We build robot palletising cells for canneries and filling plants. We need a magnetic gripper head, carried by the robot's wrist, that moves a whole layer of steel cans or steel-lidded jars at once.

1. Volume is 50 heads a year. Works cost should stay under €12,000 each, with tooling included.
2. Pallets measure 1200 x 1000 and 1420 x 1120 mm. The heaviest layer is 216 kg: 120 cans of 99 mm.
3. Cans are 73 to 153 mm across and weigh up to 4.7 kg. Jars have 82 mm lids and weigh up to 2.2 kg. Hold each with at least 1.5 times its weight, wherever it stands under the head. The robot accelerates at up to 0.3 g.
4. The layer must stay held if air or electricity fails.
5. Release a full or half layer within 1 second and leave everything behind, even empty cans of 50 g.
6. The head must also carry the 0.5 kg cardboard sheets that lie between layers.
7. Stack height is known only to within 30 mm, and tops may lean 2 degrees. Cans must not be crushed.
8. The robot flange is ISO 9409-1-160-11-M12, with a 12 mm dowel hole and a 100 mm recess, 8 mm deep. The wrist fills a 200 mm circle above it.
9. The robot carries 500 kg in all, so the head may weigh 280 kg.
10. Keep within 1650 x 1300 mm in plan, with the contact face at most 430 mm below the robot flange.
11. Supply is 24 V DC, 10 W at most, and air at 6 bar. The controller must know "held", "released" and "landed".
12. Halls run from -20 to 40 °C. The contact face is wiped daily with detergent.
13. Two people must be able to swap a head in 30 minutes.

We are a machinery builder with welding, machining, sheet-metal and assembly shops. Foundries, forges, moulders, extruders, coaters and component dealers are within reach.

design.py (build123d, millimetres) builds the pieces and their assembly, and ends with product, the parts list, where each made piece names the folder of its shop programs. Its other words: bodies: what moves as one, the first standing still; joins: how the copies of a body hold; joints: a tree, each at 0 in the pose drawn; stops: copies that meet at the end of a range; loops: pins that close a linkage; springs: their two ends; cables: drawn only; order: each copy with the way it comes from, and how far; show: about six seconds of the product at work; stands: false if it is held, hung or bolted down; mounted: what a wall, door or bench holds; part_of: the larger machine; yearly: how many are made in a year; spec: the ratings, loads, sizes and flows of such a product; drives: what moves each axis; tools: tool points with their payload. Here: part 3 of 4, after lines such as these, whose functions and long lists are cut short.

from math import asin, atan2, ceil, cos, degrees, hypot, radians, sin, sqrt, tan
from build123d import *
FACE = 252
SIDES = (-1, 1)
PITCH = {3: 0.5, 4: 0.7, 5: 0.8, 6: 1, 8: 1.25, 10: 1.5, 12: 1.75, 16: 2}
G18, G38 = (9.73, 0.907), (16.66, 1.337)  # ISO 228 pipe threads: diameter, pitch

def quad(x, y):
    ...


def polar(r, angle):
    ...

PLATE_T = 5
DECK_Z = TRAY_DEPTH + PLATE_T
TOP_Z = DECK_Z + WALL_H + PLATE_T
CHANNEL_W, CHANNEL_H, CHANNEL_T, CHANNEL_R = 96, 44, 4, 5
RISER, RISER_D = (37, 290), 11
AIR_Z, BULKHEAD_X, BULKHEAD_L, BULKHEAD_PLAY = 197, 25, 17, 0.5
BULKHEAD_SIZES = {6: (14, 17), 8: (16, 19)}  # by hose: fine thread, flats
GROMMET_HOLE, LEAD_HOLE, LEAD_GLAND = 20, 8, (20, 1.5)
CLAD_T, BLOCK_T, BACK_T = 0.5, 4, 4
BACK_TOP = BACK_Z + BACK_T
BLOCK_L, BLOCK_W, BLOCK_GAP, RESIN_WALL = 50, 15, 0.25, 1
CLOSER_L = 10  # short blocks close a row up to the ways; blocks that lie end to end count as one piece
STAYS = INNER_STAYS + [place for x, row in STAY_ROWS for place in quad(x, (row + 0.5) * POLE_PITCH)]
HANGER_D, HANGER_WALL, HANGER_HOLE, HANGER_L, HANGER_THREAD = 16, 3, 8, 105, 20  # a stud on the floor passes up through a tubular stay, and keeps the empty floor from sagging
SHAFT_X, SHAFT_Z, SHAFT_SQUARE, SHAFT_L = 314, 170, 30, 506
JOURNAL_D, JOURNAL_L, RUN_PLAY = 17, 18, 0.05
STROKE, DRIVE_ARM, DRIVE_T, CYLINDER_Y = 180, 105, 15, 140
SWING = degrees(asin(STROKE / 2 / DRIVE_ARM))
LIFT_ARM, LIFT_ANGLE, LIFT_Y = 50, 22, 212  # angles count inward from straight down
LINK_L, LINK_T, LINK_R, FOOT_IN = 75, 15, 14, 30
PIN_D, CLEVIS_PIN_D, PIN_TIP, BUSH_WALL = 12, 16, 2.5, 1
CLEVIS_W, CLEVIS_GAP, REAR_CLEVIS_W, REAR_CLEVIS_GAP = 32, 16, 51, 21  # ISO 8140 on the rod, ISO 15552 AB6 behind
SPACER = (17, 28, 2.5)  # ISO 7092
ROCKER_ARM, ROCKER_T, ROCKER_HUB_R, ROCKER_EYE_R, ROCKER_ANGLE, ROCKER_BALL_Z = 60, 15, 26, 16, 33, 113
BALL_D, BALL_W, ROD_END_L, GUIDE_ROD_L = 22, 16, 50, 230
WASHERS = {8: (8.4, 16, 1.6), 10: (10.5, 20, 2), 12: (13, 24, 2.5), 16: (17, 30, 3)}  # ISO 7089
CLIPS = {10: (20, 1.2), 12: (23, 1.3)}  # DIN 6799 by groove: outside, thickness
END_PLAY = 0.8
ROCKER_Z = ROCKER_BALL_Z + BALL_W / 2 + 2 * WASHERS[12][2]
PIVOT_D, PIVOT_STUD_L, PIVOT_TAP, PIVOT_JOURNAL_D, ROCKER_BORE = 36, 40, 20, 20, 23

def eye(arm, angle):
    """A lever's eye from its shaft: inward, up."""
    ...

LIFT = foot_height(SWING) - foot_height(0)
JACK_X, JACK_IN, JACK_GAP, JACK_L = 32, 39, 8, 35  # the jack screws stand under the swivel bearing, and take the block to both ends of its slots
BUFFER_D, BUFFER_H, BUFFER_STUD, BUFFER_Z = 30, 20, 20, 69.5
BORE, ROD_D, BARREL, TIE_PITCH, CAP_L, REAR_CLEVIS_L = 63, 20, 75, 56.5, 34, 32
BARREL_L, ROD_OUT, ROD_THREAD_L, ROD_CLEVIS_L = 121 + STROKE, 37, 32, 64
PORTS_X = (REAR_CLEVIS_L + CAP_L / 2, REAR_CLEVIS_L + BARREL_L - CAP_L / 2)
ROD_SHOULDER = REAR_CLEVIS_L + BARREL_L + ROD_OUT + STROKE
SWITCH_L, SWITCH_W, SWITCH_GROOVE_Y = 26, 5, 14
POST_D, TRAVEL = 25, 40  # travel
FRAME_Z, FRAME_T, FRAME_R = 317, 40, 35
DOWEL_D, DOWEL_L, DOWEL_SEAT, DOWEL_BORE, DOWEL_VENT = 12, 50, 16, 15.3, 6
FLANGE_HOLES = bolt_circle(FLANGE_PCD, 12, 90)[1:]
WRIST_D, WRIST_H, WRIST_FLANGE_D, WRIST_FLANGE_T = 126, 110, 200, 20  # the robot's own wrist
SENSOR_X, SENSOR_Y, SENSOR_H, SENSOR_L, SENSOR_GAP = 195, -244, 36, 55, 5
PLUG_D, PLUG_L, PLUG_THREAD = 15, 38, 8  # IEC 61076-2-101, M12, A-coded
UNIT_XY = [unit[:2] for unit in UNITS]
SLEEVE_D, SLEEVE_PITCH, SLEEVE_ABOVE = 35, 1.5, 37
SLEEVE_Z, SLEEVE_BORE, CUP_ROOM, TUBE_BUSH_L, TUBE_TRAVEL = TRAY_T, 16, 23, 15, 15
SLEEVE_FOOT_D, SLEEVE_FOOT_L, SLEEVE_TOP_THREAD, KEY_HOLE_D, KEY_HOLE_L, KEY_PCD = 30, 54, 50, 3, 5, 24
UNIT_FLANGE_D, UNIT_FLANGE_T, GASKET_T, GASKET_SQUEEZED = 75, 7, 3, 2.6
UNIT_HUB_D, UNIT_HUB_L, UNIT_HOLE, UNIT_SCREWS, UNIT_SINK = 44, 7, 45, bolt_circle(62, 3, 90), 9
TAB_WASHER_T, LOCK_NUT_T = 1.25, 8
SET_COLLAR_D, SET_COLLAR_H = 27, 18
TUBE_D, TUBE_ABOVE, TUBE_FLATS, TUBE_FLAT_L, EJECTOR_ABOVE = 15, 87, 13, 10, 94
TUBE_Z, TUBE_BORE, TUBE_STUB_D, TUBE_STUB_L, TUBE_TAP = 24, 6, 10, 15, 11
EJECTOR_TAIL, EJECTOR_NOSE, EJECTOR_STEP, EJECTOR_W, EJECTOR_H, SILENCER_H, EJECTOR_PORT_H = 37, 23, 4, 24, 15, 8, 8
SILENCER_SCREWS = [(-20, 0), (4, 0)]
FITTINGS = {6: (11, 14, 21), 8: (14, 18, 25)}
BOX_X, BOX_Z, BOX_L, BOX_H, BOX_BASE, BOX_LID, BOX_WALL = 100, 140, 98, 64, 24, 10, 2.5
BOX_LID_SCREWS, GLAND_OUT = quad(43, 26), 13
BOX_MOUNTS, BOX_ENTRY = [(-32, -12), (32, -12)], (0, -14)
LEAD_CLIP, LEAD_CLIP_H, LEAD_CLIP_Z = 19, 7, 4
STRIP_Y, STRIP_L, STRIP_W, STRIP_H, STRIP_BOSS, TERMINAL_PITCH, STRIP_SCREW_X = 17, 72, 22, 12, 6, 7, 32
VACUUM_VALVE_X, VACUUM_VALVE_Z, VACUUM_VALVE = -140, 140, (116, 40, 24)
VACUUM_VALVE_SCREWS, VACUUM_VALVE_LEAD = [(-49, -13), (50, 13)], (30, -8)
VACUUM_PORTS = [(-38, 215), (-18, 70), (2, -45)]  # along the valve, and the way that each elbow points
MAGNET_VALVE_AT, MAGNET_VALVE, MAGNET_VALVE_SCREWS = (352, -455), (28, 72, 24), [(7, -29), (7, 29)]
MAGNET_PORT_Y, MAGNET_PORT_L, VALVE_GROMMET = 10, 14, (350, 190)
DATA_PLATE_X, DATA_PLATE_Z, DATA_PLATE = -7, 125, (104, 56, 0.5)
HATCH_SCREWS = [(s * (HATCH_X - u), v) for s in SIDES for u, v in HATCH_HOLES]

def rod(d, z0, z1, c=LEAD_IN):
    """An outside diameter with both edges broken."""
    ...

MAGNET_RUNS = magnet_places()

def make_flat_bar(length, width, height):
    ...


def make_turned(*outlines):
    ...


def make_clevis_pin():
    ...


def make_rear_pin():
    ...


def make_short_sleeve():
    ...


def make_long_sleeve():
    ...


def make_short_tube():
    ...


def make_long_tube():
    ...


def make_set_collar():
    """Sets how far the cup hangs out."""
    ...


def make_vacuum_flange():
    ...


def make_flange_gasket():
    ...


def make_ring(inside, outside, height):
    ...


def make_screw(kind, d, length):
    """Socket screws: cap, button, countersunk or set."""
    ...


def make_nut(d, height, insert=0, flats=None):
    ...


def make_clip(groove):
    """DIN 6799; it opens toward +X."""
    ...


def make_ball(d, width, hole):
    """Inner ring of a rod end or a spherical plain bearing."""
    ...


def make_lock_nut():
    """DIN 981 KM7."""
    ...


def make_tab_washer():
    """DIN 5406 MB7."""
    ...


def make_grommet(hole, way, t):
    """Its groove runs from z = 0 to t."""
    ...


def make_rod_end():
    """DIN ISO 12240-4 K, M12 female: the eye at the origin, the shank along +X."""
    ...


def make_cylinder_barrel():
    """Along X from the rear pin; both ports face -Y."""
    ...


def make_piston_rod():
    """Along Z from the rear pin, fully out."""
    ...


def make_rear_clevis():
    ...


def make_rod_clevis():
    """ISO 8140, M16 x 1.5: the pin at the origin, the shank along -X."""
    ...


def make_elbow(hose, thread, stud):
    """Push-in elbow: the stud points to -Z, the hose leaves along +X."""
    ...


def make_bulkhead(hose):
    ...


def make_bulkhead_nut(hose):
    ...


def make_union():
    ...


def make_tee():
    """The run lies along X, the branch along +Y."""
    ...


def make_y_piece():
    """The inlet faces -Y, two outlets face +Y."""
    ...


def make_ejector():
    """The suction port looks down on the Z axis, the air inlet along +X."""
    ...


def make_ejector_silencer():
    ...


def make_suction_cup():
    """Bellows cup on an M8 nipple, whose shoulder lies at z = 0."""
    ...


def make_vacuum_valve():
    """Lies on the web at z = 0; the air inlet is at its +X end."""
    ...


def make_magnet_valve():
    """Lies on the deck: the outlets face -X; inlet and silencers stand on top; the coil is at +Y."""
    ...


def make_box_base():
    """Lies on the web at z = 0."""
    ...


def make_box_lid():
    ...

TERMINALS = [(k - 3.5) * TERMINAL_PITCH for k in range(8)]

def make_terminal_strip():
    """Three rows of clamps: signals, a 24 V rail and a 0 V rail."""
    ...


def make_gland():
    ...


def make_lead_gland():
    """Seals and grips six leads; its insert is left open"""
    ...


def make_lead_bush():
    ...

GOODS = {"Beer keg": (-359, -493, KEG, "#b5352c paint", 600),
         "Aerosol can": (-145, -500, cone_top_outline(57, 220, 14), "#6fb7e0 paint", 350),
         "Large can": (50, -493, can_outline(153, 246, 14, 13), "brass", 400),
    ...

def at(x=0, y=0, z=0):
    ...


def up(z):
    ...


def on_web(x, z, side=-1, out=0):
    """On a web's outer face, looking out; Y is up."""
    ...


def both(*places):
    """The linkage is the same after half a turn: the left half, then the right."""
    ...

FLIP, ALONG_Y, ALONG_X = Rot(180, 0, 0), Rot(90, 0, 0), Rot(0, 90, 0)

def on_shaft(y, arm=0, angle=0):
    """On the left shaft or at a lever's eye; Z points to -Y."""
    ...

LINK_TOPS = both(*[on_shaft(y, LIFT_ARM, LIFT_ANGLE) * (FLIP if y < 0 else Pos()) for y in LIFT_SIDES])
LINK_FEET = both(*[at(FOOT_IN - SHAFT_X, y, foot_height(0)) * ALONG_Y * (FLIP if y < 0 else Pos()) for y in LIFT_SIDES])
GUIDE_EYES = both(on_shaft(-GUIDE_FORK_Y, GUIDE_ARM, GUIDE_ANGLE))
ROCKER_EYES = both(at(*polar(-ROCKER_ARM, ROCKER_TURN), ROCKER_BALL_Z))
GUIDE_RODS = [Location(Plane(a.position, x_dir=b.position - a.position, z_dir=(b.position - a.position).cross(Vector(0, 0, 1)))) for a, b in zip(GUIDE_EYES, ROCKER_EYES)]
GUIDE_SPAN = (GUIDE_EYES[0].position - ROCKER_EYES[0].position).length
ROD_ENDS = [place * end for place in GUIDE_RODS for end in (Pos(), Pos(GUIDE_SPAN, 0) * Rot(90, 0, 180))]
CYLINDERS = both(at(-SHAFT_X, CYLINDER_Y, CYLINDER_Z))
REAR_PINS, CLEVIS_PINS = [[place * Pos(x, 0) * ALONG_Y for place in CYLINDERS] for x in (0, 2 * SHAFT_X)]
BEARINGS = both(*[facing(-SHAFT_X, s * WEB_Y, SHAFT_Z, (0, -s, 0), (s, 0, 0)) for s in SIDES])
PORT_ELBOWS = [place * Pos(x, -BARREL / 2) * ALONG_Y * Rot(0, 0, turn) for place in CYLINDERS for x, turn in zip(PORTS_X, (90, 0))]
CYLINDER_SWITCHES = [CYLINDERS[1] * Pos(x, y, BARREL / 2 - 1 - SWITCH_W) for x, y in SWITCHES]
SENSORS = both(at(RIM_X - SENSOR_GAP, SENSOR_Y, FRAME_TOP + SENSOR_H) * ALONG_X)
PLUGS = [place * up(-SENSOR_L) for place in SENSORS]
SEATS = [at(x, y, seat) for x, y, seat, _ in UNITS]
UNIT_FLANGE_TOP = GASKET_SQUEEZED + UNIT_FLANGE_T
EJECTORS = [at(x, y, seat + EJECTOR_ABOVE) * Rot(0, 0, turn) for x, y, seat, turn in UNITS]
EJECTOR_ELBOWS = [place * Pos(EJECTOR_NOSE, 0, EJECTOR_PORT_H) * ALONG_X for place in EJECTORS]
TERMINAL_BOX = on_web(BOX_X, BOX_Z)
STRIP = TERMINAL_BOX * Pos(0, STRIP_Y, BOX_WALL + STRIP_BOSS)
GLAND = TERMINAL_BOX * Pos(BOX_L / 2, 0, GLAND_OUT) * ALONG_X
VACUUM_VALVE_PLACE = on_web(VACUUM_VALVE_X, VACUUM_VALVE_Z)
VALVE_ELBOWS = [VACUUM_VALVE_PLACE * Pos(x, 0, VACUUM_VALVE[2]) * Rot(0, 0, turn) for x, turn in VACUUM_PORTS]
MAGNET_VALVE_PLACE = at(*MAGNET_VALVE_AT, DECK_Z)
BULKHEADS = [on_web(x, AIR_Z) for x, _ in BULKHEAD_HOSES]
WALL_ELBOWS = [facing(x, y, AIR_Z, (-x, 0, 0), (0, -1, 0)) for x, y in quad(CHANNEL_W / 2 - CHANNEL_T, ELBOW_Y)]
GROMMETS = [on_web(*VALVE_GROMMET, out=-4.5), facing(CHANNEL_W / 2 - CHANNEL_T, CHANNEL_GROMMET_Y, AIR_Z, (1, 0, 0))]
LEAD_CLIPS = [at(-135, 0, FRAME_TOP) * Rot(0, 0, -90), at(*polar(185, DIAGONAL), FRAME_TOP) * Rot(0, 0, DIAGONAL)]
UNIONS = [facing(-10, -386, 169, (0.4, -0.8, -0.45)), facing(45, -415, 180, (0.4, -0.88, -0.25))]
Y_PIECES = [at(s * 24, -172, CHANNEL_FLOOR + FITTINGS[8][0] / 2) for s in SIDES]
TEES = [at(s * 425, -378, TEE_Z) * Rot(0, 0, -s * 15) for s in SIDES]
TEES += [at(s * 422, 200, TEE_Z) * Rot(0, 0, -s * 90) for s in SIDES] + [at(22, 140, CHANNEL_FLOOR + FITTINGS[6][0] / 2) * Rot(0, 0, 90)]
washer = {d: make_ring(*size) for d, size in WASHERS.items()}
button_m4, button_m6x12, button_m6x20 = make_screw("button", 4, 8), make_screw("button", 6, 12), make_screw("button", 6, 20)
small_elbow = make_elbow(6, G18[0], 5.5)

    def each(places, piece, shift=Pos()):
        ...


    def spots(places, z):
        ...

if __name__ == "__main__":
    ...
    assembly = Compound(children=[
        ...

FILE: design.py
        at(z=ROCKER_Z) * make_ring(PIVOT_JOURNAL_D, ROCKER_BORE, ROCKER_T),  # Rocker bush-1
        *each([place * up(k * WASHERS[12][2]) for k in (0, 1) for place in ROCKER_EYES], washer[12], up(BALL_W / 2)),  # Rocker washer
        *each(ROCKER_EYES, make_screw("cap", 12, 35), up(-BALL_W / 2) * FLIP),  # Rocker screw
        *each(ROD_ENDS, make_rod_end()),  # Rod end
        *each([place for pair in zip(GUIDE_EYES, ROCKER_EYES) for place in pair], make_ball(BALL_D, BALL_W, PIN_D)),  # Rod end ball
        *each(ROD_ENDS, make_nut(12, 6), Pos(ROD_END_L, 0) * ALONG_X),  # Rod nut
        *each(GUIDE_RODS, make_turned(rod(12, -GUIDE_ROD_L, 0, 0.6)), Pos((GUIDE_SPAN + GUIDE_ROD_L) / 2, 0) * ALONG_X),  # Guide rod
        *each(CYLINDERS, make_cylinder_barrel()),  # Cylinder barrel
        *each(CYLINDERS, make_piston_rod(), ALONG_X),  # Piston rod
        *each(CYLINDERS, make_rear_clevis()),  # Rear clevis
        *each([place * Pos(REAR_CLEVIS_L - 9, y, z) * Rot(0, -90, 0) for place in CYLINDERS for y, z in quad(TIE_PITCH / 2, TIE_PITCH / 2)], make_screw("cap", 8, 20)),  # Clevis screw
        *each(CYLINDERS, make_rod_clevis(), Pos(2 * SHAFT_X, 0)),  # Rod clevis
        *each(CYLINDERS, make_nut(16, 8), Pos(2 * SHAFT_X - ROD_CLEVIS_L - 8, 0) * ALONG_X),  # Clevis nut
        *each(CLEVIS_PINS, make_clevis_pin(), up(CLEVIS_W / 2)),  # Clevis pin
        *each(REAR_PINS, make_rear_pin(), up(REAR_CLEVIS_W / 2)),  # Rear pin
        *each([place * side for place in REAR_PINS for side in (Pos(), FLIP)], make_ring(*SPACER), up(-REAR_CLEVIS_GAP / 2)),  # Clevis spacer
        *each([place * up(-width / 2) for pair in zip(REAR_PINS, CLEVIS_PINS) for place, width in zip(pair, (REAR_CLEVIS_W, CLEVIS_W))], make_clip(12), up(-END_PLAY - CLIPS[12][1]) * Rot(0, 0, 90)),  # Clevis clip
        *each(PORT_ELBOWS, make_elbow(8, G38[0], 8)),  # Port elbow
        *each(CYLINDER_SWITCHES, make_flat_bar(SWITCH_L, SWITCH_W, SWITCH_W + 2)),  # Cylinder switch

        *each(SEATS, make_flange_gasket()),  # Flange gasket
        *each(SEATS, make_vacuum_flange(), up(GASKET_SQUEEZED)),  # Vacuum flange
        *each([place * Pos(x, y, UNIT_FLANGE_TOP) for place in SEATS for x, y in UNIT_SCREWS], make_screw("countersunk", 4, 16)),  # Flange screw
        *each(SEATS, make_tab_washer(), up(UNIT_FLANGE_TOP)),  # Tab washer
        *each(SEATS, make_lock_nut(), up(UNIT_FLANGE_TOP + TAB_WASHER_T)),  # Lock nut
        *each(spots(UNIT_XY[:6], SLEEVE_Z), make_short_sleeve()),  # Short sleeve
        *each(spots(UNIT_XY[6:], SLEEVE_Z), make_long_sleeve()),  # Long sleeve
        *each([place * up(SLEEVE_ABOVE - TUBE_BUSH_L) for place in SEATS] + spots(UNIT_XY, TUBE_Z + TUBE_TRAVEL), make_ring(TUBE_D, TUBE_D + 2 * BUSH_WALL, TUBE_BUSH_L)),  # Tube bush
        *each(spots(UNIT_XY[:6], TUBE_Z), make_short_tube()),  # Short tube
        *each(spots(UNIT_XY[6:], TUBE_Z), make_long_tube()),  # Long tube
        *each(spots(UNIT_XY, TUBE_Z), make_suction_cup()),  # Suction cup
        *each(SEATS, make_set_collar(), up(SLEEVE_ABOVE)),  # Set collar
        *each(SEATS, make_screw("set", 5, 6), Pos(0, -(TUBE_D - RUN_PLAY) / 2 - 6, SLEEVE_ABOVE + SET_COLLAR_H / 2) * ALONG_Y),  # Set screw
        *each(EJECTORS, make_nut(10, 5), up(-5)),  # Ejector nut
        *each(EJECTORS, make_ejector()),  # Ejector
        *each(EJECTORS, make_ejector_silencer(), up(EJECTOR_H)),  # Ejector silencer
        *each([place * Pos(x, y, EJECTOR_H + SILENCER_H - 4) for place in EJECTORS for x, y in SILENCER_SCREWS], make_screw("cap", 3, 8)),  # Silencer screw
        *each(EJECTOR_ELBOWS + VALVE_ELBOWS, small_elbow),  # Hose elbow

        VACUUM_VALVE_PLACE * make_vacuum_valve(),  # Vacuum valve-1
        MAGNET_VALVE_PLACE * make_magnet_valve(),  # Magnet valve-1
        *each([VACUUM_VALVE_PLACE * Pos(x, y, VACUUM_VALVE[2]) for x, y in VACUUM_VALVE_SCREWS]
              + [MAGNET_VALVE_PLACE * Pos(x, y, MAGNET_VALVE[2]) for x, y in MAGNET_VALVE_SCREWS], make_screw("cap", 4, 30)),  # Valve screw
        *each(BULKHEADS[::2], make_bulkhead(8)),  # Bulkhead union
        *each(WALL_ELBOWS, make_elbow(8, BULKHEAD_SIZES[8][0], BULKHEAD_L)),  # Bulkhead elbow
        *each([place * FLIP * up(PLATE_T) for place in BULKHEADS[::2]] + [place * FLIP * up(CHANNEL_T) for place in WALL_ELBOWS], make_bulkhead_nut(8)),  # Bulkhead nut
        BULKHEADS[1] * make_bulkhead(6),  # Small bulkhead union-1
        BULKHEADS[1] * FLIP * up(PLATE_T) * make_bulkhead_nut(6),  # Small bulkhead nut-1
        *each(UNIONS, make_union()),  # Hose union
        *each(Y_PIECES, make_y_piece()),  # Hose Y
        *each(TEES, make_tee()),  # Hose tee
        *each(GROMMETS, make_grommet(GROMMET_HOLE, 14, CHANNEL_T)),  # Grommet
        at(*RISER, TOP_Z - PLATE_T) * make_grommet(RISER_D, 8, PLATE_T),  # Riser grommet-1
        TERMINAL_BOX * make_box_base(),  # Terminal box-1
        TERMINAL_BOX * up(BOX_BASE) * make_box_lid(),  # Terminal box lid-1
        *each([TERMINAL_BOX * Pos(x, y, BOX_WALL) for x, y in BOX_MOUNTS], button_m4),  # Box screw
        *each([TERMINAL_BOX * Pos(x, y, BOX_BASE + BOX_LID - 4) for x, y in BOX_LID_SCREWS], make_screw("cap", 4, 16)),  # Lid screw
        STRIP * make_terminal_strip(),  # Terminal strip-1
        *each([STRIP * Pos(s * STRIP_SCREW_X, 0, STRIP_H) for s in SIDES], make_screw("cap", 3, 18)),  # Strip screw
        GLAND * make_gland(),  # Cable gland-1
        TERMINAL_BOX * Pos(*BOX_ENTRY, -PLATE_T) * FLIP * make_lead_gland(),  # Lead gland-1
        VACUUM_VALVE_PLACE * Pos(*VACUUM_VALVE_LEAD, -PLATE_T) * FLIP * make_lead_bush(),  # Lead bush-1
        on_web(DATA_PLATE_X, DATA_PLATE_Z) * make_flat_bar(*DATA_PLATE),  # Data plate-1

        at(*GOODS["Beer keg"][:2]) * make_turned(GOODS["Beer keg"][2]),  # Beer keg-1
        at(*GOODS["Aerosol can"][:2]) * make_turned(GOODS["Aerosol can"][2]),  # Aerosol can-1
        at(*GOODS["Large can"][:2]) * make_turned(GOODS["Large can"][2]),  # Large can-1
        at(*GOODS["Small can"][:2]) * make_turned(GOODS["Small can"][2]),  # Small can-1
        at(*GOODS["Fluid can"][:2]) * make_turned(GOODS["Fluid can"][2]),  # Fluid can-1
        at(*GOODS["Gherkin jar"][:2]) * make_turned(GOODS["Gherkin jar"][2]),  # Gherkin jar-1
        at(*GOODS["Empty jar"][:2]) * make_turned(GOODS["Empty jar"][2]),  # Empty jar-1
        at(*GOODS["Apple can"][:2]) * make_turned(GOODS["Apple can"][2]),  # Apple can-1
    ])

# ================================================================ the product
PIECES, COUNT = {}, {}
SHEET_AL, BAR_AL, INOX, INOX_BAR, STEEL, S355 = "aluminium 5052-H32", "aluminium 6061-T6", "stainless steel 304", "stainless steel 303", "mild steel S235", "structural steel S355"
RED, BRIGHT, ZINC, BLACK = "#c8201a paint", "aluminium", "zinc steel", "black plastic"  # the red is RAL 3020


def made(name, count, material, finish, **more):
    COUNT[name], PIECES[name] = count, {"folder": name.lower().replace(" ", "_"), "material": material, "finish": finish, **more}


def bought(name, count, what, material=None, finish=None, grams=None, **more):
    facts = {"material": material, "finish": finish, "grams": grams}
    COUNT[name], PIECES[name] = count, {"bought": what, **{key: value for key, value in facts.items() if value}, **more}


def thread(male, d, pitch, start, end):
    start, end = [p if isinstance(p, tuple) else (0, 0, p) for p in (start, end)]
    return {"male": male, "d": d, "pitch": pitch, "from": start, "to": end}


def every(*names):
    return [f"{name}-{k + 1}" for name in names for k in range(COUNT[name])]


def some(name, *numbers):
    return [f"{name}-{k}" for k in numbers]


def share(name, k, parts):
    """The k-th of equal shares of a piece's copies."""
    size = COUNT[name] // parts
    return every(name)[(k - 1) * size:k * size]


def sleeve_threads(seat):
    length = seat + SLEEVE_ABOVE - SLEEVE_Z
    return [thread(True, SLEEVE_D, SLEEVE_PITCH, length, length - SLEEVE_TOP_THREAD)]


def tube_threads(seat):
    length = seat + TUBE_ABOVE - TUBE_Z
    return [thread(True, TUBE_STUB_D, 1, length + TUBE_STUB_L, length + 1.5)]


made("Robot frame", 1, BAR_AL, BRIGHT)
made("Adapter flange", 1, BAR_AL, BRIGHT)
made("Upper bush", 4, BAR_AL, BRIGHT)
made("Lower bush", 4, BAR_AL, BRIGHT)
made("Upper liner", 4, "phosphor bronze", "bronze")
made("Sensor bracket", 2, INOX, INOX)
bought("Robot wrist", 1, "wrist of the palletising robot, ISO 9409-1 flange", BAR_AL, "#b4b8b8 paint", 2300,
       threads=[thread(False, 12, PITCH[12], (x, y, 0), (x, y, WRIST_FLANGE_T)) for x, y in FLANGE_HOLES])
bought("Dowel", 1, f"diamond locating pin {DOWEL_D}x{DOWEL_L}, hardened and ground, p6 shank, head {DOWEL_D - RUN_PLAY:g}", "bearing steel 100Cr6", "blackened steel", 35)
bought("Wrist bolt", 6, "ISO4762 M12x80", finish=INOX)
bought("Lower liner", 4, "ISO 3547 wrapped bronze bush 28x32x15, with grease pockets", "phosphor bronze", "bronze", 24)
bought("Bush screw", 24, "ISO4762 M5x16", finish=INOX)
bought("Sensor screw", 4, "ISO4762 M5x12", finish=INOX)
bought("Proximity switch", 2, "inductive proximity switch M12, 8 mm on all metals, non-flush, PNP, 24 V 0.3 W", "brass C360", "nickel", 30, threads=[thread(True, 12, 1, -5, -SENSOR_L)])
bought("Sensor plug", 2, "M12 plug, A-coded, 3 poles, 24 V 4 A, moulded on its lead", "TPU", BLACK, 12, threads=[thread(False, 12, 1, 0, PLUG_THREAD)])
bought("Sensor nut", 4, "ISO4035 M12x1")

bought("Lead clip", 2, "self-adhesive cable clip 19x19, for a 3 mm lead", "PA6", BLACK, 1)

made("Tray", 1, INOX, INOX)
made("Hanger tube", 1, BAR_AL, BRIGHT)
bought("Hanger stud", 1, f"ISO 13918 weld stud PD M6x{HANGER_L}", INOX, INOX, 23, threads=[thread(True, 6, PITCH[6], HANGER_L, HANGER_L - HANGER_THREAD)])
bought("Hanger washer", 1, "ISO 7093 wide washer 6.4x18x1.6", INOX, INOX, 3)
bought("Hanger nut", 1, "ISO7040 M6", finish=INOX)
for name, count in {"Deck": 1, "Front web": 1, "Rear web": 1, "Cross wall": 2, "Channel": 1, "Top plate": 1, "Stay": len(STAYS), "Stay carrier": 2, "Hatch": 2, "Mounting pad": 2}.items():
    made(name, count, SHEET_AL, RED)
for name, count in {"Long rim bar": 2, "Short rim bar": 2, "Level lug": 4, "Pivot plate": 1}.items():
    made(name, count, BAR_AL, RED)
made("Guide block", 6, "acetal (POM)", "white plastic")
made("Buffer block", 2, BAR_AL, BRIGHT)
made("Damper bracket", 4, STEEL, ZINC)
made("Post bracket", 4, S355, RED)
made("Post", 4, INOX_BAR, INOX)
made("Post cap", 4, INOX_BAR, INOX)
made("Spring", 4, INOX, INOX)
made("Side rail", 2, INOX, INOX)
made("End rail", 2, INOX, INOX)
made("Bearing block", 4, BAR_AL, BRIGHT)
made("Rocker pivot", 1, INOX_BAR, INOX)
made("Flange gasket", 8, "rubber NBR", "black rubber")
made("Vacuum flange", 8, INOX_BAR, INOX, threads=[thread(False, SLEEVE_D, SLEEVE_PITCH, -UNIT_HUB_L, UNIT_FLANGE_T)])
made("Short sleeve", 6, BAR_AL, BRIGHT, threads=sleeve_threads(DECK_Z))
made("Long sleeve", 2, BAR_AL, BRIGHT, threads=sleeve_threads(TOP_Z))
for name, count, what in (
        ("Tray screw", 26, "ISO7380 M6x12"), ("Hatch screw", len(HATCH_SCREWS), "ISO7380 M4x8"), ("Pad screw", 8, "ISO7380 M5x10"), ("Deck screw", 20, "ISO7380 M6x20"),
        ("Buffer nut", 4, "ISO7040 M8"), ("Bracket washer", 24, "ISO7089 M8"), ("Upper bracket bolt", 4, "ISO4017 M8x25"), ("Lower bracket bolt", 8, "ISO4017 M8x30"),
        ("Bracket nut", 12, "ISO7040 M8"), ("Rim washer", 4, "ISO7089 M10"), ("Post bolt", 8, "ISO4017 M10x25"), ("Bearing bolt", 8, "ISO4017 M8x25"),
        ("Jack screw", 8, f"ISO4762 M8x{JACK_L}"), ("Jack nut", 8, "ISO4035 M8"), ("Pivot washer", 1, "ISO7089 M16"), ("Pivot nut", 1, "ISO7040 M16"),
        ("Pivot screw", 1, "ISO4762 M12x20"), ("Flange screw", 24, "ISO10642 M4x16"), ("Valve screw", 4, "ISO4762 M4x30"), ("Box screw", 2, "ISO7380 M4x8"),
        ("Lid screw", 4, "ISO4762 M4x16"), ("Strip screw", 2, "ISO4762 M3x18")):
    bought(name, count, what, finish=INOX)
bought("Spring seat", 4, "ISO 7093 wide washer 13x37x3", INOX, INOX, 22)
bought("Post washer", 4, "ISO 7093 wide washer 10.5x30x2.5", INOX, INOX, 12)
bought("Pivot disc", 1, "ISO 7093 wide washer 13x37x3", INOX, INOX, 22)
bought("Bearing washer", 8, "ISO 7093 wide washer 8.4x24x2", INOX, INOX, 6)
bought("Rubber buffer", 6, "rubber buffer 30x20 with M8x20 stud", "rubber NR", "black rubber", 30, threads=[thread(True, 8, PITCH[8], 0, BUFFER_STUD)])
SWIVEL = "spherical plain bearing GE17, ISO 12240-1 E, 17x30x14, PTFE lined"
bought("Shaft bush", 4, SWIVEL, "bearing steel 100Cr6", ZINC, 19)
bought("Tube bush", 16, "ISO 3547 plain bush 15x17x15, PTFE lined", "phosphor bronze", "bronze", 6)
bought("Tab washer", 8, "DIN 5406 tab washer MB7", STEEL, ZINC, 10)
bought("Lock nut", 8, "DIN 981 lock nut KM7, M35x1.5", STEEL, ZINC, 65, threads=[thread(False, SLEEVE_D, SLEEVE_PITCH, 0, LOCK_NUT_T)])
bought("Vacuum valve", 1, "3/2 solenoid valve G1/8 with three outlets, 24 V 2 W", BAR_AL, BRIGHT, 220,
       threads=[thread(False, *G18, (x, 0, VACUUM_VALVE[2]), (x, 0, VACUUM_VALVE[2] - 7)) for x, _ in VACUUM_PORTS])
bought("Magnet valve", 1, "5/2 solenoid valve, spring return, 8 mm push-in, 24 V 2 W", BAR_AL, BRIGHT, 200)
for name, hose, unions, nuts in (("Bulkhead", 8, 2, 6), ("Small bulkhead", 6, 1, 1)):
    d = BULKHEAD_SIZES[hose][0]
    bought(f"{name} union", unions, f"push-in bulkhead union {hose} mm, M{d}x1", "brass C360", "nickel", 3 * hose, threads=[thread(True, d, 1, 0, -BULKHEAD_L)])
    bought(f"{name} nut", nuts, f"bulkhead nut M{d}x1", "brass C360", "nickel", 3, threads=[thread(False, d, 1, 0, 4)])
bought("Bulkhead elbow", 4, "push-in bulkhead elbow 8 mm, M16x1", "PBT-GF30", BLACK, 26, threads=[thread(True, BULKHEAD_SIZES[8][0], 1, 0, -BULKHEAD_L)])
bought("Hose union", 2, "push-in union 8 mm", "PBT-GF30", BLACK, 7)
bought("Hose Y", 2, "push-in Y connector 8 mm", "PBT-GF30", BLACK, 12)
bought("Hose tee", 5, "push-in tee 6 mm", "PBT-GF30", BLACK, 7)
bought("Grommet", 2, "rubber grommet for a 20 mm hole", "rubber EPDM", "black rubber", 3)
bought("Riser grommet", 1, "rubber grommet for an 11 mm hole", "rubber EPDM", "black rubber", 1)
bought("Terminal box", 1, "enclosure 98x64x34 IP66", "aluminium A380", "#a9adb5 paint", 100,
       threads=[thread(False, 4, PITCH[4], (x, y, BOX_BASE), (x, y, BOX_BASE - 12)) for x, y in BOX_LID_SCREWS]
       + [thread(False, 3, PITCH[3], (s * STRIP_SCREW_X, STRIP_Y, BOX_WALL + STRIP_BOSS), (s * STRIP_SCREW_X, STRIP_Y, BOX_WALL - 1)) for s in SIDES]
       + [thread(False, 16, 1.5, (BOX_L / 2, 0, GLAND_OUT), (BOX_L / 2 - BOX_WALL, 0, GLAND_OUT))])
bought("Terminal box lid", 1, "lid of enclosure 98x64x34 IP66", "aluminium A380", "#a9adb5 paint", 60)
bought("Terminal strip", 1, "three-row sensor terminal block, 8 ways with 24 V and 0 V rails, 24 V 6 A", "PA6 V0", "green plastic", 45)
bought("Cable gland", 1, "GLAND M16", finish="#dcdcd8 plastic")
bought("Lead gland", 1, "cable gland M20x1.5 with an insert for six 3 mm leads", "PA6", BLACK, 12, threads=[thread(True, *LEAD_GLAND, 0, -8)])
bought("Lead bush", 1, "ribbed rubber cable bush for an 8 mm hole", "rubber EPDM", "black rubber", 1)
bought("Data plate", 1, "self-adhesive data plate 104x56", "PET", "white plastic", 4)
ON_HEAD = every(*list(PIECES)[list(PIECES).index("Tray"):])

for name, count in {"Backing plate": 1, "Long rib": 2, "Outer rib": 2, "Cross rib": 2, "Lift pad": 4}.items():
    made(name, count, S355, RED)
made("Cladding", 1, INOX, INOX)
made("Lift bracket", 4, BAR_AL, BRIGHT)
MAGNETS = [f"Magnet run {length}" for length in MAGNET_RUNS]
for name, (length, places) in zip(MAGNETS, MAGNET_RUNS.items()):
    blocks = " and ".join(f"{count} x {block}x{BLOCK_W}x{BLOCK_T}" for count, block in ((length // BLOCK_L, BLOCK_L), (length % BLOCK_L // CLOSER_L, CLOSER_L)) if count)
    bought(name, len(places), f"neodymium block magnets N35, zinc plated, {blocks}", "neodymium", ZINC, round(0.0075 * length * BLOCK_W * BLOCK_T, 1))
bought("Resin", 1, "polyurethane potting resin", "polyurethane", BLACK, 1700)
bought("Lift bracket screw", 16, "ISO4762 M6x16", finish=INOX)
ON_MAGNET = every(*list(PIECES)[list(PIECES).index("Backing plate"):])

for name, count in {"Main shaft": 2, "Lift lever": 8, "Drive lever": 4, "Guide lever": 4, "Lift link": 4, "Rocker": 1}.items():
    made(name, count, S355, ZINC)
made("Link pin", 10, INOX_BAR, INOX)
made("Clevis pin", 2, INOX_BAR, INOX)
made("Rear pin", 2, INOX_BAR, INOX)
bought("Clevis spacer", 4, "ISO 7092 small washer 17x28x2.5", INOX, INOX, 8)
made("Short tube", 6, INOX, INOX, threads=tube_threads(DECK_Z))
made("Long tube", 2, INOX, INOX, threads=tube_threads(TOP_Z))
made("Set collar", 8, INOX_BAR, INOX)
for name, count, what in (
        ("Link clip", 10, "DIN6799 10"), ("Clevis clip", 4, "DIN6799 12"), ("Rocker washer", 4, "ISO7089 M12"), ("Rocker screw", 2, "ISO4762 M12x35"),
        ("Rod nut", 4, "ISO4035 M12"), ("Guide rod", 2, f"ROD M12x{GUIDE_ROD_L}"), ("Clevis screw", 8, "ISO4762 M8x20"), ("Clevis nut", 2, "ISO4035 M16x1.5"),
        ("Set screw", 8, "ISO4026 M5x6"), ("Ejector nut", 8, "ISO4035 M10x1"), ("Silencer screw", 16, "ISO4762 M3x8")):
    bought(name, count, what, finish=INOX)
bought("Shaft bush ball", 4, SWIVEL, "bearing steel 100Cr6", "chrome", 22)
bought("Lever bush", 4, "ISO 3547 plain bush 16x18x15, PTFE lined", "phosphor bronze", "bronze", 6)
bought("Link bush", 8, "ISO 3547 plain bush 12x14x15, PTFE lined", "phosphor bronze", "bronze", 5)
bought("Rocker bush", 1, "ISO 3547 plain bush 20x23x15, PTFE lined", "phosphor bronze", "bronze", 11)
ROD_END, CYLINDER, EJECTOR = "rod end M12, DIN ISO 12240-4 K", "pneumatic cylinder ISO 15552, bore 63, stroke 180, cushioned, 6 bar", "compact vacuum ejector, 75 kPa at 6 bar"
bought("Rod end", 4, ROD_END, STEEL, ZINC, 90, threads=[thread(False, 12, PITCH[12], (ROD_END_L, 0, 0), (ROD_END_L - 24, 0, 0))])
bought("Rod end ball", 4, ROD_END, "bearing steel 100Cr6", "chrome", 25)
bought("Cylinder barrel", 2, CYLINDER, BAR_AL, BRIGHT, 1900,
       threads=[thread(False, 8, PITCH[8], (REAR_CLEVIS_L, y, z), (REAR_CLEVIS_L + 16, y, z)) for y, z in quad(TIE_PITCH / 2, TIE_PITCH / 2)]
       + [thread(False, *G38, (x, -BARREL / 2, 0), (x, 11 - BARREL / 2, 0)) for x in PORTS_X])
bought("Piston rod", 2, CYLINDER, "steel C45", "chrome", 950, threads=[thread(True, 16, 1.5, ROD_SHOULDER + ROD_THREAD_L, ROD_SHOULDER)])
bought("Rear clevis", 2, "rear clevis ISO 15552 AB6, 63 bore, 16 mm pin", "aluminium A380", BRIGHT, 230)
bought("Rod clevis", 2, "rod clevis ISO 8140 M16x1.5", STEEL, ZINC, 280, threads=[thread(False, 16, 1.5, (-ROD_CLEVIS_L, 0, 0), (CLEVIS_W - ROD_CLEVIS_L, 0, 0))])
bought("Port elbow", 4, "push-in elbow G3/8, 8 mm", "PBT-GF30", BLACK, 30, threads=[thread(True, *G38, 0, -8)])
bought("Cylinder switch", 2, "magnetic cylinder position sensor for the T-slot, with its clamp, PNP, 24 V 0.3 W", "PA6", BLACK, 8)
bought("Suction cup", 8, "bellows suction cup 20 mm on an M8 nipple", "rubber NBR", "black rubber", 9, threads=[thread(True, 8, PITCH[8], 0, 8)])
bought("Ejector", 8, EJECTOR, BAR_AL, BRIGHT, 50,
       threads=[thread(False, TUBE_STUB_D, 1, 0, 10), thread(False, *G18, (EJECTOR_NOSE, 0, EJECTOR_PORT_H), (EJECTOR_NOSE - 7, 0, EJECTOR_PORT_H))]
       + [thread(False, 3, PITCH[3], (x, y, EJECTOR_H), (x, y, EJECTOR_H - 4.5)) for x, y in SILENCER_SCREWS])
bought("Ejector silencer", 8, EJECTOR, "PA6", BLACK, 10)
bought("Hose elbow", 11, "push-in elbow G1/8, 6 mm", "PBT-GF30", BLACK, 10, threads=[thread(True, *G18, 0, -5.5)])
for name, (_, _, _, finish, grams) in GOODS.items():
    bought(name, 1, name.lower(), "glass" if "jar" in name else "steel DC01", finish, grams, prop=True)

HALVES, FOUR, EIGHT = (1, 2), (1, 2, 3, 4), range(1, 9)
TUBES, SLEEVES = every("Short tube", "Long tube"), every("Short sleeve", "Long sleeve")


def levers(k):
    return share("Lift lever", k, 2) + share("Drive lever", k, 2) + share("Guide lever", k, 2)


def pinned(*numbers):
    return some("Link pin", *numbers) + some("Link clip", *numbers)


BODIES = {"frame": ["Robot frame-1"], "head": ON_HEAD + some("Hose elbow", 9, 10, 11), "magnet plate": ON_MAGNET + pinned(5, 6, 7, 8),
          "rocker": every("Rocker", "Rocker bush", "Rocker washer", "Rocker screw") + some("Rod end ball", 2, 4)}
for k in HALVES:
    BODIES[f"shaft {k}"] = [f"Main shaft-{k}", f"Rod end ball-{2 * k - 1}", *levers(k), *share("Lever bush", k, 2), *share("Shaft bush ball", k, 2), *pinned(2 * k - 1, 2 * k, 8 + k)]
    BODIES[f"guide rod {k}"] = [f"Guide rod-{k}", *share("Rod end", k, 2), *share("Rod nut", k, 2)]
    BODIES[f"barrel {k}"] = [f"Cylinder barrel-{k}", f"Rear clevis-{k}", f"Rear pin-{k}", f"Clevis clip-{2 * k - 1}"]
    BODIES[f"barrel {k}"] += [copy for name in ("Clevis spacer", "Clevis screw", "Port elbow") for copy in share(name, k, 2)]
    BODIES[f"piston {k}"] = [f"Piston rod-{k}", f"Rod clevis-{k}", f"Clevis nut-{k}", f"Clevis pin-{k}", f"Clevis clip-{2 * k}"]
BODIES["barrel 2"] += every("Cylinder switch")
BODIES |= {f"link {k}": [f"Lift link-{k}", *share("Link bush", k, 4)] for k in FOUR}
BODIES |= {f"vacuum tube {k}": [TUBES[k - 1], *share("Silencer screw", k, 8)]
           + [f"{name}-{k}" for name in ("Suction cup", "Set collar", "Set screw", "Ejector nut", "Ejector", "Ejector silencer", "Hose elbow")] for k in EIGHT}
BODIES |= {name.lower(): [f"{name}-1"] for name in GOODS}


def join(kind, first, second):
    """Each of the first to the second, or pair by pair."""
    return [[a, b, kind] for a, b in zip(first, [second] * len(first) if isinstance(second, str) else second)]


WEBS = every("Front web", "Rear web")
# Screws without a lock nut take thread locker, except on hatches and lid; air and vacuum threads take sealant, and the terminal box is bedded in it
# The wrapped bushes are drawn at their pressed size, and are about 0.05 larger before
JOINS = (
    # MIG fillets on housing, shafts and ribs, with the thick level lugs warmed first; TIG on the stainless tray and rim; the hanger is stud-welded
    join("weld", WEBS + every("Cross wall", "Long rim bar", "Short rim bar", "Stay", "Stay carrier"), "Deck-1") + join("weld", WEBS + every("Cross wall", "Channel"), "Top plate-1")
    + join("weld", every("Stay carrier"), every("Cross wall")) + join("weld", every("Stay carrier"), "Channel-1")
    + [pair for web in WEBS for pair in join("weld", every("Cross wall", "Channel"), web)] + join("weld", ["Pivot plate-1"], "Channel-1")
    + join("weld", every("Level lug"), WEBS * 2) + join("weld", every("Level lug"), some("Cross wall", 1, 1, 2, 2))
    + [pair for k in HALVES for pair in join("weld", levers(k), f"Main shaft-{k}") + join("weld", every("Side rail"), f"End rail-{k}")]
    + join("weld", every("Long rib", "Outer rib", "Cross rib", "Lift pad"), "Backing plate-1") + join("weld", every("Hanger stud"), "Tray-1")
    + [pair for rib in every("Cross rib") for pair in join("weld", every("Outer rib"), rib)]
    + join("weld", every("Lift pad"), every("Long rib") * 2) + join("weld", every("Lift pad"), some("Cross rib", 1, 1, 2, 2))
    + join("glue", every(*MAGNETS, "Resin"), "Backing plate-1") + join("glue", ["Cladding-1"], "Resin-1")
    + join("glue", ["Data plate-1"], "Front web-1") + join("glue", every("Lead clip"), "Robot frame-1") + join("press", ["Lead bush-1"], "Front web-1")
    + join("press", every("Upper liner", "Lower liner", "Shaft bush", "Lever bush", "Rocker bush", "Dowel"), every("Upper bush", "Lower bush", "Bearing block", "Drive lever", "Rocker", "Robot frame"))
    + join("press", every("Tube bush"), SLEEVES * 2) + join("press", every("Link bush"), [link for link in every("Lift link") for _ in HALVES])
    + join("clamp", every("Cylinder switch"), "Cylinder barrel-2") + join("snap", every("Riser grommet"), "Top plate-1")
    + join("snap", every("Grommet"), ["Front web-1", "Channel-1"]))


def point(place):
    return [round(v, 3) for v in place.position]


def heading(place, local=(0, 0, 1)):
    return [round(v, 5) for v in (place * Pos(*local)).position - place.position]


UP, DOWN, ACROSS = [0, 0, 1], [0, 0, -1], [0, 1, 0]
LIFT_RANGE = ceil(LIFT * 100) / 100
LINK_SWING = ceil(SWING + sum(s * degrees(asin((eye(LIFT_ARM, LIFT_ANGLE + swing)[0] - FOOT_IN) / LINK_L)) for s, swing in zip(SIDES, (0, SWING))))
# The suspension also tilts, up to 3 degrees, and the magnet plate floats 0.8 each way between its guide blocks
JOINTS = [{"name": "suspension", "type": "slide", "on": "frame", "moves": "head", "at": point(at(z=FRAME_Z)), "axis": UP, "range": [0, TRAVEL], "holds_by": "load"},
          {"name": "magnet lift", "type": "slide", "on": "head", "moves": "magnet plate", "at": point(at(z=BACK_TOP)), "axis": UP, "range": [0, LIFT_RANGE]},
          {"name": "rocker", "type": "hinge", "on": "head", "moves": "rocker", "at": point(at(z=ROCKER_Z)), "axis": UP, "range": [0, 2 * ROCKER_ANGLE]}]
LOOPS = []
for k, shaft, cylinder, guide_eye, rocker_eye in zip(HALVES, both(on_shaft(0)), CYLINDERS, GUIDE_EYES, ROCKER_EYES):
    JOINTS += [{"name": f"shaft {k}", "type": "hinge", "on": "head", "moves": f"shaft {k}", "at": point(shaft), "axis": heading(shaft), "range": [0, round(SWING, 1)]},
               {"name": f"trunnion {k}", "type": "hinge", "on": f"shaft {k}", "moves": f"barrel {k}", "at": point(cylinder), "axis": heading(cylinder, (0, 1, 0)), "range": [0, round(SWING, 1)]},
               {"name": f"cylinder {k}", "type": "slide", "on": f"barrel {k}", "moves": f"piston {k}", "at": point(cylinder * Pos(PORTS_X[1], 0)), "axis": heading(cylinder, (-1, 0, 0)), "range": [0, STROKE]},
               {"name": f"guide rod {k}", "type": "ball", "on": f"shaft {k}", "moves": f"guide rod {k}", "at": point(guide_eye), "axis": heading(GUIDE_RODS[k - 1], (1, 0, 0))}]
    LOOPS += [{"between": [f"piston {k}", f"shaft {3 - k}"], "at": point(cylinder * Pos(2 * SHAFT_X, 0)), "axis": ACROSS},
              {"between": [f"guide rod {k}", "rocker"], "type": "ball", "at": point(rocker_eye), "axis": UP}]
for k, top, foot in zip(FOUR, LINK_TOPS, LINK_FEET):
    JOINTS.append({"name": f"link {k}", "type": "hinge", "on": f"shaft {(k + 1) // 2}", "moves": f"link {k}", "at": point(top), "axis": [0, 1 if k <= 2 else -1, 0], "range": [0, LINK_SWING]})
    LOOPS.append({"between": [f"link {k}", "magnet plate"], "at": point(foot), "axis": ACROSS})
# A vacuum tube can also turn, as far as its hose lets it
JOINTS += [{"name": f"vacuum tube {k}", "type": "slide", "on": "head", "moves": f"vacuum tube {k}", "at": point(seat), "axis": UP, "range": [0, TUBE_TRAVEL], "holds_by": "load"}
           for k, seat in zip(EIGHT, SEATS)]
# The goods have no guide: they stick to the tray by the magnets' pull through its floor, and stay behind when the plate rises
DROPS = {name.lower(): FACE + outline[0][1] for name, (_, _, outline, _, _) in GOODS.items()}
JOINTS += [{"name": name.lower(), "type": "slide", "on": "head", "moves": name.lower(), "at": point(at(x, y)), "axis": DOWN, "range": [0, DROPS[name.lower()] + TRAVEL], "loose": True}
           for name, (x, y, *_) in GOODS.items()]
STOPS = [{"joint": "suspension", "at": 0, "between": ["Post cap-1", "Upper liner-1"]}, {"joint": "suspension", "at": TRAVEL, "between": ["Post-1", "Upper bush-1"]},
         {"joint": "magnet lift", "at": 0, "between": ["Cladding-1", "Tray-1"]}, {"joint": "magnet lift", "at": LIFT_RANGE, "between": ["Backing plate-1", "Rubber buffer-1"]}]
STOPS += [{"joint": f"cylinder {k}", "at": end, "between": [f"Piston rod-{k}", f"Cylinder barrel-{k}"]} for k in HALVES for end in (0, STROKE)]
STOPS += [{"joint": f"vacuum tube {k}", "at": end, "between": [f"{name}-{k}", SLEEVES[k - 1]]} for k in EIGHT for end, name in ((0, "Set collar"), (TUBE_TRAVEL, "Suction cup"))]


# ---------------------------------------------------------------- order of assembly
def put(copies, way=None, travel=200):
    step = {"put": [copies] if isinstance(copies, str) else copies}
    return step | {"from": way, "travel": travel} if way else step


def led(copies, *path):
    """Moves from its place outward."""
    return put(copies) | {"path": path}


def group(name, *steps):
    return {"group": name, "steps": list(steps)}


def off(place, distance, local=(0, 0, 1)):
    return [distance * v for v in heading(place, local)]


OUT_ABOVE, OUT_BELOW, FRONT, REAR = [0, 0, 400], [0, 0, -400], [0, -1, 0], [0, 1, 0]
# Weldments are tacked in jigs, straightened and coated before anything is screwed to them; the tray is pushed up on the stays before its screws are tightened;
# hoses and leads are laid before the lid and the hatches go on, and the magnets on a flat jig, block by block
ORDER = [
    put("Deck-1"), put(every("Long rim bar", "Short rim bar", "Stay"), DOWN), put(WEBS, UP), put(every("Level lug"), UP), put(every("Cross wall"), UP),
    put("Channel-1", UP), put(every("Stay carrier"), UP), put("Pivot plate-1", DOWN), put("Top plate-1", UP),
    put(every("Guide block", "Buffer block"), DOWN), put(every("Deck screw"), UP), put(some("Rubber buffer", 5, 6), DOWN),
    put(every("Mounting pad", "Riser grommet"), UP), put(every("Pad screw"), UP),
    put(["Grommet-1", *every("Bulkhead union", "Small bulkhead union")], FRONT, 350), led("Grommet-2", [40, 0, 0], OUT_ABOVE),
    *[led(nuts, [0, 16, 0], OUT_ABOVE) for nuts in ("Small bulkhead nut-1", some("Bulkhead nut", 1, 2))], led(every("Lead gland", "Lead bush"), [0, 40, 0], OUT_ABOVE)]
for k, s in zip(HALVES, SIDES):
    ORDER += [led(share("Bulkhead elbow", k, 2), [-s * 20, 0, 0], OUT_ABOVE), led(some("Bulkhead nut", 1 + 2 * k, 2 + 2 * k), [s * 30, 0, 0], OUT_ABOVE)]
ORDER += [group(f"damper {k}", put(f"Damper bracket-{k}"), put(f"Rubber buffer-{k}", DOWN), put(f"Buffer nut-{k}", UP)) for k in FOUR]
ORDER += [group(f"post {k}", put(f"Post bracket-{k}"), put(f"Spring seat-{k}", UP), put(f"Post-{k}", UP), put(f"Post washer-{k}", DOWN), put(f"Post bolt-{k}", DOWN)) for k in FOUR]
for posts, way in (((1, 3), FRONT), ((2, 4), REAR)):
    lows, inward = [n for k in posts for n in (2 * k - 1, 2 * k)], [0, -30 * way[1], 0]
    bolts = [*posts, *[4 + n for n in lows]]
    ORDER += [*[put(f"@post {k}", way, 350) for k in posts], *[put(f"@damper {k}", DOWN, 250) for k in posts], put(some("Bracket washer", *bolts), way, 350),
              put(some("Upper bracket bolt", *posts) + some("Lower bracket bolt", *lows), way, 350),
              led(some("Bracket washer", *[12 + n for n in bolts]), inward, OUT_ABOVE), led(some("Bracket nut", *bolts), inward, OUT_ABOVE)]
for k, s in zip(HALVES, (1, -1)):
    near, far = [0, -s, 0], [0, s, 0]
    lift, drive, guide, blocks = [share(name, k, 2) for name in ("Lift lever", "Drive lever", "Guide lever", "Bearing block")]
    ORDER += [group(f"bearing {n}", put(f"Bearing block-{n}"), put([f"Shaft bush-{n}", f"Shaft bush ball-{n}"], heading(BEARINGS[n - 1]))) for n in (2 * k - 1, 2 * k)]
    ORDER += [group(f"shaft {k}", put(f"Main shaft-{k}"), *[put(lever, near, 400) for lever in (guide[0], guide[1], drive[0], lift[0], lift[1])],
                    *[put(lever, far, 400) for lever in (drive[1], lift[3], lift[2])], put(f"Lever bush-{2 * k - 1}", near, 400), put(f"Lever bush-{2 * k}", far, 400),
                    put(f"@bearing {2 * k - 1}", near), put(f"@bearing {2 * k}", far)),
              put(f"@shaft {k}", UP, 300)]
for blocks, way in (((1, 4), FRONT), ((2, 3), REAR)):
    ORDER += [put([copy for n in blocks for copy in share(name, n, 4)], way, 350) for name in ("Bearing washer", "Bearing bolt")]
ORDER += [put(every("Jack nut"), UP), put(every("Jack screw"), UP),
          group("rocker", put("Rocker-1"), put("Rocker bush-1", UP), put("Rocker pivot-1", UP), put("Pivot disc-1", DOWN), put("Pivot screw-1", DOWN)),
          put("@rocker", DOWN, 300), put("Pivot washer-1", UP), put("Pivot nut-1", UP), put(some("Rocker washer", 3, 4), DOWN), put(some("Rocker washer", 1, 2), DOWN)]
for k in HALVES:
    ends, pin = (2 * k - 1, 2 * k), GUIDE_EYES[k - 1]
    ORDER += [group(f"guide rod {k}", put(f"Guide rod-{k}"), *[put(f"Rod nut-{n}", heading(ROD_ENDS[n - 1], (-1, 0, 0))) for n in ends],
                    *[put([f"Rod end-{n}", f"Rod end ball-{n}"], heading(ROD_ENDS[n - 1], (-1, 0, 0))) for n in ends]),
              put(f"@guide rod {k}", DOWN), put(f"Rocker screw-{k}", DOWN), led(f"Link pin-{8 + k}", off(pin, 50), OUT_BELOW), led(f"Link clip-{8 + k}", off(pin, 30, (1, 0, 0)), OUT_BELOW)]
for k, place in zip(HALVES, CYLINDERS):
    back, ahead = heading(place, (-1, 0, 0)), heading(place, (1, 0, 0))
    ORDER += [group(f"cylinder {k}", put([f"Cylinder barrel-{k}", f"Piston rod-{k}"]), put(f"Rear clevis-{k}", back), put(share("Clevis screw", k, 2), back),
                    put(f"Clevis nut-{k}", ahead), put(f"Rod clevis-{k}", ahead), put(share("Port elbow", k, 2), heading(place, (0, -1, 0))),
                    *[put(every("Cylinder switch"), UP)] * (k == 2)),
              put(f"@cylinder {k}", DOWN), put(share("Clevis spacer", k, 2), DOWN),
              *[led(f"{name}-{k}", off(place, travel, (0, -1, 0)), OUT_BELOW) for name, travel in (("Rear pin", 60), ("Clevis pin", 40))], put(share("Clevis clip", k, 2), DOWN)]
ORDER += [group(f"link {k}", put(f"Lift link-{k}"), put(share("Link bush", k, 4), ACROSS)) for k in FOUR]
ORDER += [group("magnet plate", put("Backing plate-1"), put(every("Cross rib"), UP), put(every("Long rib", "Outer rib"), UP), put(every("Lift pad"), UP),
                *[put(every(name), DOWN) for name in MAGNETS],
                put("Resin-1") | {"in_place": "poured"}, put("Cladding-1", DOWN), put(every("Lift bracket"), UP), put(every("Lift bracket screw"), UP),
                *[step for k, foot in zip(FOUR, LINK_FEET) for step in (
                    put(f"@link {k}", UP), led(f"Link pin-{4 + k}", off(foot, 50), OUT_ABOVE), led(f"Link clip-{4 + k}", off(foot, 30, (1, 0, 0)), OUT_ABOVE))]),
          put("@magnet plate", DOWN, 250)]
for k, top in zip(FOUR, LINK_TOPS):
    ORDER += [led(f"Link pin-{k}", off(top, 42), off(top, 70, (1, 0, 0)), OUT_ABOVE), led(f"Link clip-{k}", off(top, 70, (1, 0, 0)), OUT_ABOVE)]
ORDER += [group("tray", put("Tray-1"), put("Hanger stud-1", UP), put("Hanger tube-1", UP)), put("@tray", DOWN), put("Hanger washer-1", UP), put("Hanger nut-1", UP),
          *[put(every("Tray screw")[a:b], way) for a, b, way in ((0, 6, FRONT), (6, 12, REAR), (12, 19, [-1, 0, 0]), (19, 26, [1, 0, 0]))],
          led(every("Hose Y"), [0, 0, 4], [0, 35, 0], OUT_ABOVE), put(some("Hose tee", 1, 2, 3, 4), UP), led("Hose tee-5", [0, -20, 0], OUT_ABOVE)]
ORDER += [put(every("Flange gasket"), UP)]
for k in EIGHT:
    ORDER += [group(f"sleeve {k}", put(SLEEVES[k - 1]), put(f"Tube bush-{k}", UP), put(f"Tube bush-{8 + k}", DOWN), put(f"Vacuum flange-{k}", UP)), put(f"@sleeve {k}", UP, 300)]
ORDER += [put(every(name), UP) for name in ("Flange screw", "Tab washer", "Lock nut")]
ORDER += [put(TUBES, DOWN, 400), put(every("Suction cup"), DOWN), put(every("Set collar"), UP), led(every("Set screw"), [0, -20, 0], OUT_ABOVE), put(every("Ejector nut"), UP)]
for k, place in zip(EIGHT, EJECTORS):
    ORDER += [group(f"ejector {k}", put([f"Ejector-{k}", f"Ejector silencer-{k}"]), put(share("Silencer screw", k, 8), UP),
                    put(f"Hose elbow-{k}", heading(place, (1, 0, 0)))), put(f"@ejector {k}", UP)]
ORDER += [
    led("Data plate-1", [0, -60, 0], OUT_ABOVE), put("Vacuum valve-1", FRONT, 350), put(some("Valve screw", 1, 2), FRONT, 350), *[put(f"Hose elbow-{k}", FRONT, 350) for k in (9, 10, 11)],
    put("Magnet valve-1", UP), put(some("Valve screw", 3, 4), UP),
    group("terminal box", put("Terminal box-1"), put("Cable gland-1", [1, 0, 0]), put("Terminal strip-1", FRONT), put(every("Strip screw"), FRONT)),
    put("@terminal box", FRONT, 350), *[put(every(name), FRONT, 350) for name in ("Box screw", "Terminal box lid", "Lid screw")], put(every("Hose union"), UP),
    put(every("Hatch"), UP), put(every("Hatch screw"), UP), put(every("Spring"), UP)]
# The frame is bolted to the robot while its underside is free, with the rim hung over the wrist. The robot then lowers it over the posts,
# and four bolts from above fasten the head, or free it. The posts' lower bolts are eased and tightened once, with the head hanging in its cones.
ORDER += [group(f"{side} bush {k}", put(f"{side.title()} bush-{k}"), put(f"{side.title()} liner-{k}", UP)) for side in ("upper", "lower") for k in FOUR]
ORDER += [
    group("robot frame", put("Robot frame-1"), *[put(f"@{side} bush {k}", way) for side, way in (("upper", UP), ("lower", DOWN)) for k in FOUR],
          put(share("Bush screw", 1, 2), UP), put(share("Bush screw", 2, 2), DOWN), put(every("Sensor bracket"), UP), put(every("Sensor screw", "Lead clip"), UP),
          *[step for k, place in zip(HALVES, SENSORS) for step in (
              led(f"Proximity switch-{k}", off(place, 70), OUT_ABOVE), put(f"Sensor nut-{2 * k - 1}", heading(place)), led(f"Sensor nut-{2 * k}", off(place, -40), OUT_ABOVE))],
          put("Dowel-1", UP), put("Adapter flange-1", UP), put("Robot wrist-1", UP), put(every("Wrist bolt"), DOWN)),
    put("@robot frame", UP), put(every("Post cap"), UP),
    group("rim", put("Side rail-1"), put(every("End rail"), UP), put("Side rail-2", [-1, 0, 0])), put("@rim", UP),
    put(every("Rim washer"), UP), put(some("Post bolt", 5, 6, 7, 8), UP),
    *[led(f"Sensor plug-{k}", off(place, -20), OUT_ABOVE) for k, place in zip(HALVES, PLUGS)], put(every(*GOODS), DOWN, 30)]


# ---------------------------------------------------------------- hoses and leads
def port(place, local, way, body="head"):
    """Where a hose or lead ends, and the way that it leaves from there."""
    return body, Vector(point(place * Pos(*local))), Vector(heading(place, way))


def elbow_port(place, hose, body="head"):
    return port(place, (FITTINGS[hose][2], 0, FITTINGS[hose][1]), (1, 0, 0), body)


def cable(d, finish, start, *stations):
    """From port to port. A station between them is a place on the head, or (body, place)."""
    *between, end = stations
    between = [(s[0], Vector(point(s[1]))) if isinstance(s[0], str) else ("head", Vector(point(at(*s)))) for s in between]
    spots = [start[1], *[spot for _, spot in between], end[1]]
    ways = [(b - a).normalized() + (c - b).normalized() for a, b, c in zip(spots, spots[1:], spots[2:])]
    through = [start, *[(body, spot, way.normalized()) for (body, spot), way in zip(between, ways)], (end[0], end[1], -end[2])]
    return {"d": d, "finish": finish, "through": [[body, [round(v, 2) for v in spot], [round(v, 3) for v in way]] for body, spot, way in through]}


def bulkhead_port(k, inside):
    return port(BULKHEADS[k], (0, 0, -BULKHEAD_L if inside else 15), (0, 0, -1 if inside else 1))


def tee_port(k, x, y=0):
    return port(TEES[k], (x * FITTINGS[6][2], y * FITTINGS[6][2], 0), (x, y, 0))


def ejector_port(k):
    return elbow_port(EJECTOR_ELBOWS[k], 6, f"vacuum tube {k + 1}")


def on_frame(*stations):
    return [("frame", at(*station)) for station in stations]


def air(*stations):
    return cable(8, "#1f6fe0 plastic", *stations)


def vacuum_feed(*stations):
    return cable(6, BLACK, *stations)


def lead(terminal, *stations):
    """From a terminal, out through the gland behind the box."""
    u, v = polar(4.2, 180 + 60 * (terminal - 2))
    entry = [("head", TERMINAL_BOX * Pos(BOX_ENTRY[0] + u, BOX_ENTRY[1] + v, z)) for z in (4, -34)]
    return cable(3, "grey plastic", port(STRIP, (TERMINALS[terminal - 1], -STRIP_W / 2, STRIP_H / 2), (0, -1, 0)), *entry, *stations)


UNION_ENDS = [[port(place, (0, 0, 19 * s), (0, 0, s)) for s in SIDES] for place in UNIONS]
VALVE_OUTLETS = [port(MAGNET_VALVE_PLACE, (-MAGNET_VALVE[0] / 2 - MAGNET_PORT_L, s * MAGNET_PORT_Y, MAGNET_VALVE[2] / 2), (-1, 0, 0)) for s in SIDES]
CABLES = [
    air(bulkhead_port(0, False), UNION_ENDS[0][0]), air(UNION_ENDS[0][1], (34, -442, 132), (100, -475, 108), (190, -486, 100), (260, -472, 102), VALVE_OUTLETS[0]),
    air(bulkhead_port(2, False), (28, -365, 193), UNION_ENDS[1][0]), air(UNION_ENDS[1][1], (105, -478, 153), (175, -484, 130), (245, -462, 114), VALVE_OUTLETS[1]),
    vacuum_feed(elbow_port(VALVE_ELBOWS[1], 6), (-122, -352, 176), (-70, -354, 164), (-22, -362, 167), (0, -352, 189), bulkhead_port(1, False)),
    vacuum_feed(bulkhead_port(1, True), (-18, -258, 204), (-30, -225, 209), (-22, -150, 210), (-14, -60, 211), (-22, 20, 208), (-12, 70, 210), (-18, 118, 192), tee_port(4, 0, 1)),
    vacuum_feed(tee_port(4, -1), (13, 85, 191), (14, 40, 208), (20, -60, 211), (28, -160, 210), (33, -245, 205), (33, -276, 211), (33, -284, 226), (35, -268, 262), ejector_port(6)),
    vacuum_feed(tee_port(4, 1), (31, 215, 186), (36, 262, 190), (37, 289, 214), (37, 290, 232), (38, 280, 272), ejector_port(7))]
for k, s in enumerate(SIDES):
    to_corner = [(-530, -428, 99), (-574, -448, 120)] if s < 0 else [(515, -408, 103), (570, -438, 130)]
    from_valve = [(-228, -350, 107), (-270, -352, 99), (-335, -358, 103)] if s < 0 else [(-85, -350, 102), (0, -352, 98.5), (130, -351, 102), (255, -348, 119), (335, -356, 121)]
    CABLES += [
        air(bulkhead_port(2 * k, True), (s * 30, -232, 190), port(Y_PIECES[k], (0, -20, 0), (0, -1, 0))),
        air(port(Y_PIECES[k], (s * 7, 22, 0), (0, 1, 0)), elbow_port(WALL_ELBOWS[2 * k], 8)),
        air(port(Y_PIECES[k], (-s * 7, 22, 0), (0, 1, 0)), (0, -85, 184 + 9 * k), (-s * 24, -10, 187), elbow_port(WALL_ELBOWS[3 - 2 * k], 8)),
        air(port(WALL_ELBOWS[1 + k], (0, 0, -BULKHEAD_L), (0, 0, -1)), (s * 170, -s * 85, 188), (s * 240, -s * 85, 160), elbow_port(PORT_ELBOWS[2 * k], 8, f"barrel {k + 1}")),
        air(port(WALL_ELBOWS[3 - 3 * k], (0, 0, -BULKHEAD_L), (0, 0, -1)), (-s * 150, -s * 85, 188), (-s * 190, -s * 85, 140), (-s * 150, -s * 85, 95), elbow_port(PORT_ELBOWS[2 * k + 1], 8, f"barrel {k + 1}")),
        vacuum_feed(elbow_port(VALVE_ELBOWS[2 * k], 6), *from_valve, (s * 374, -364, 109 + 3 * s), tee_port(k, -s)),
        vacuum_feed(tee_port(k, s), *to_corner, ejector_port(2 * k)),
        vacuum_feed(tee_port(k, 0, 1), (s * 421, -308, 106), (s * 415, -220, 99), (s * 412, 0, 99), (s * 420, 120, 99), tee_port(2 + k, s)),
        vacuum_feed(tee_port(2 + k, 0, 1), (s * 500, 175, 99), (s * 535, 70, 99), (s * 530, -40, 99), (s * 495, -72, 112), (s * 468, -48, 146), ejector_port(4 + k)),
        vacuum_feed(tee_port(2 + k, -s), (s * 420, 308, 106), (s * 455, 380, 100), (s * 530, 430, 104), (s * 578, 449, 138), ejector_port(2 * k + 1))]
CLIPPED = [[("frame", place * Pos(s * LEAD_CLIP / 2, 0, LEAD_CLIP_Z)) for s in SIDES] for place in LEAD_CLIPS]
TO_FRAME = [[(x + u, y, z + v) for x, y, z in ((98, -240, 140), (88, -160, 176), (90, -70, 180), (72, -32, 196), (46, -30, 197), (18, -14, 209), (0, 40, 216), (-28, 88, 245))]
            for u, v in ((0, -2), (0, 2))]
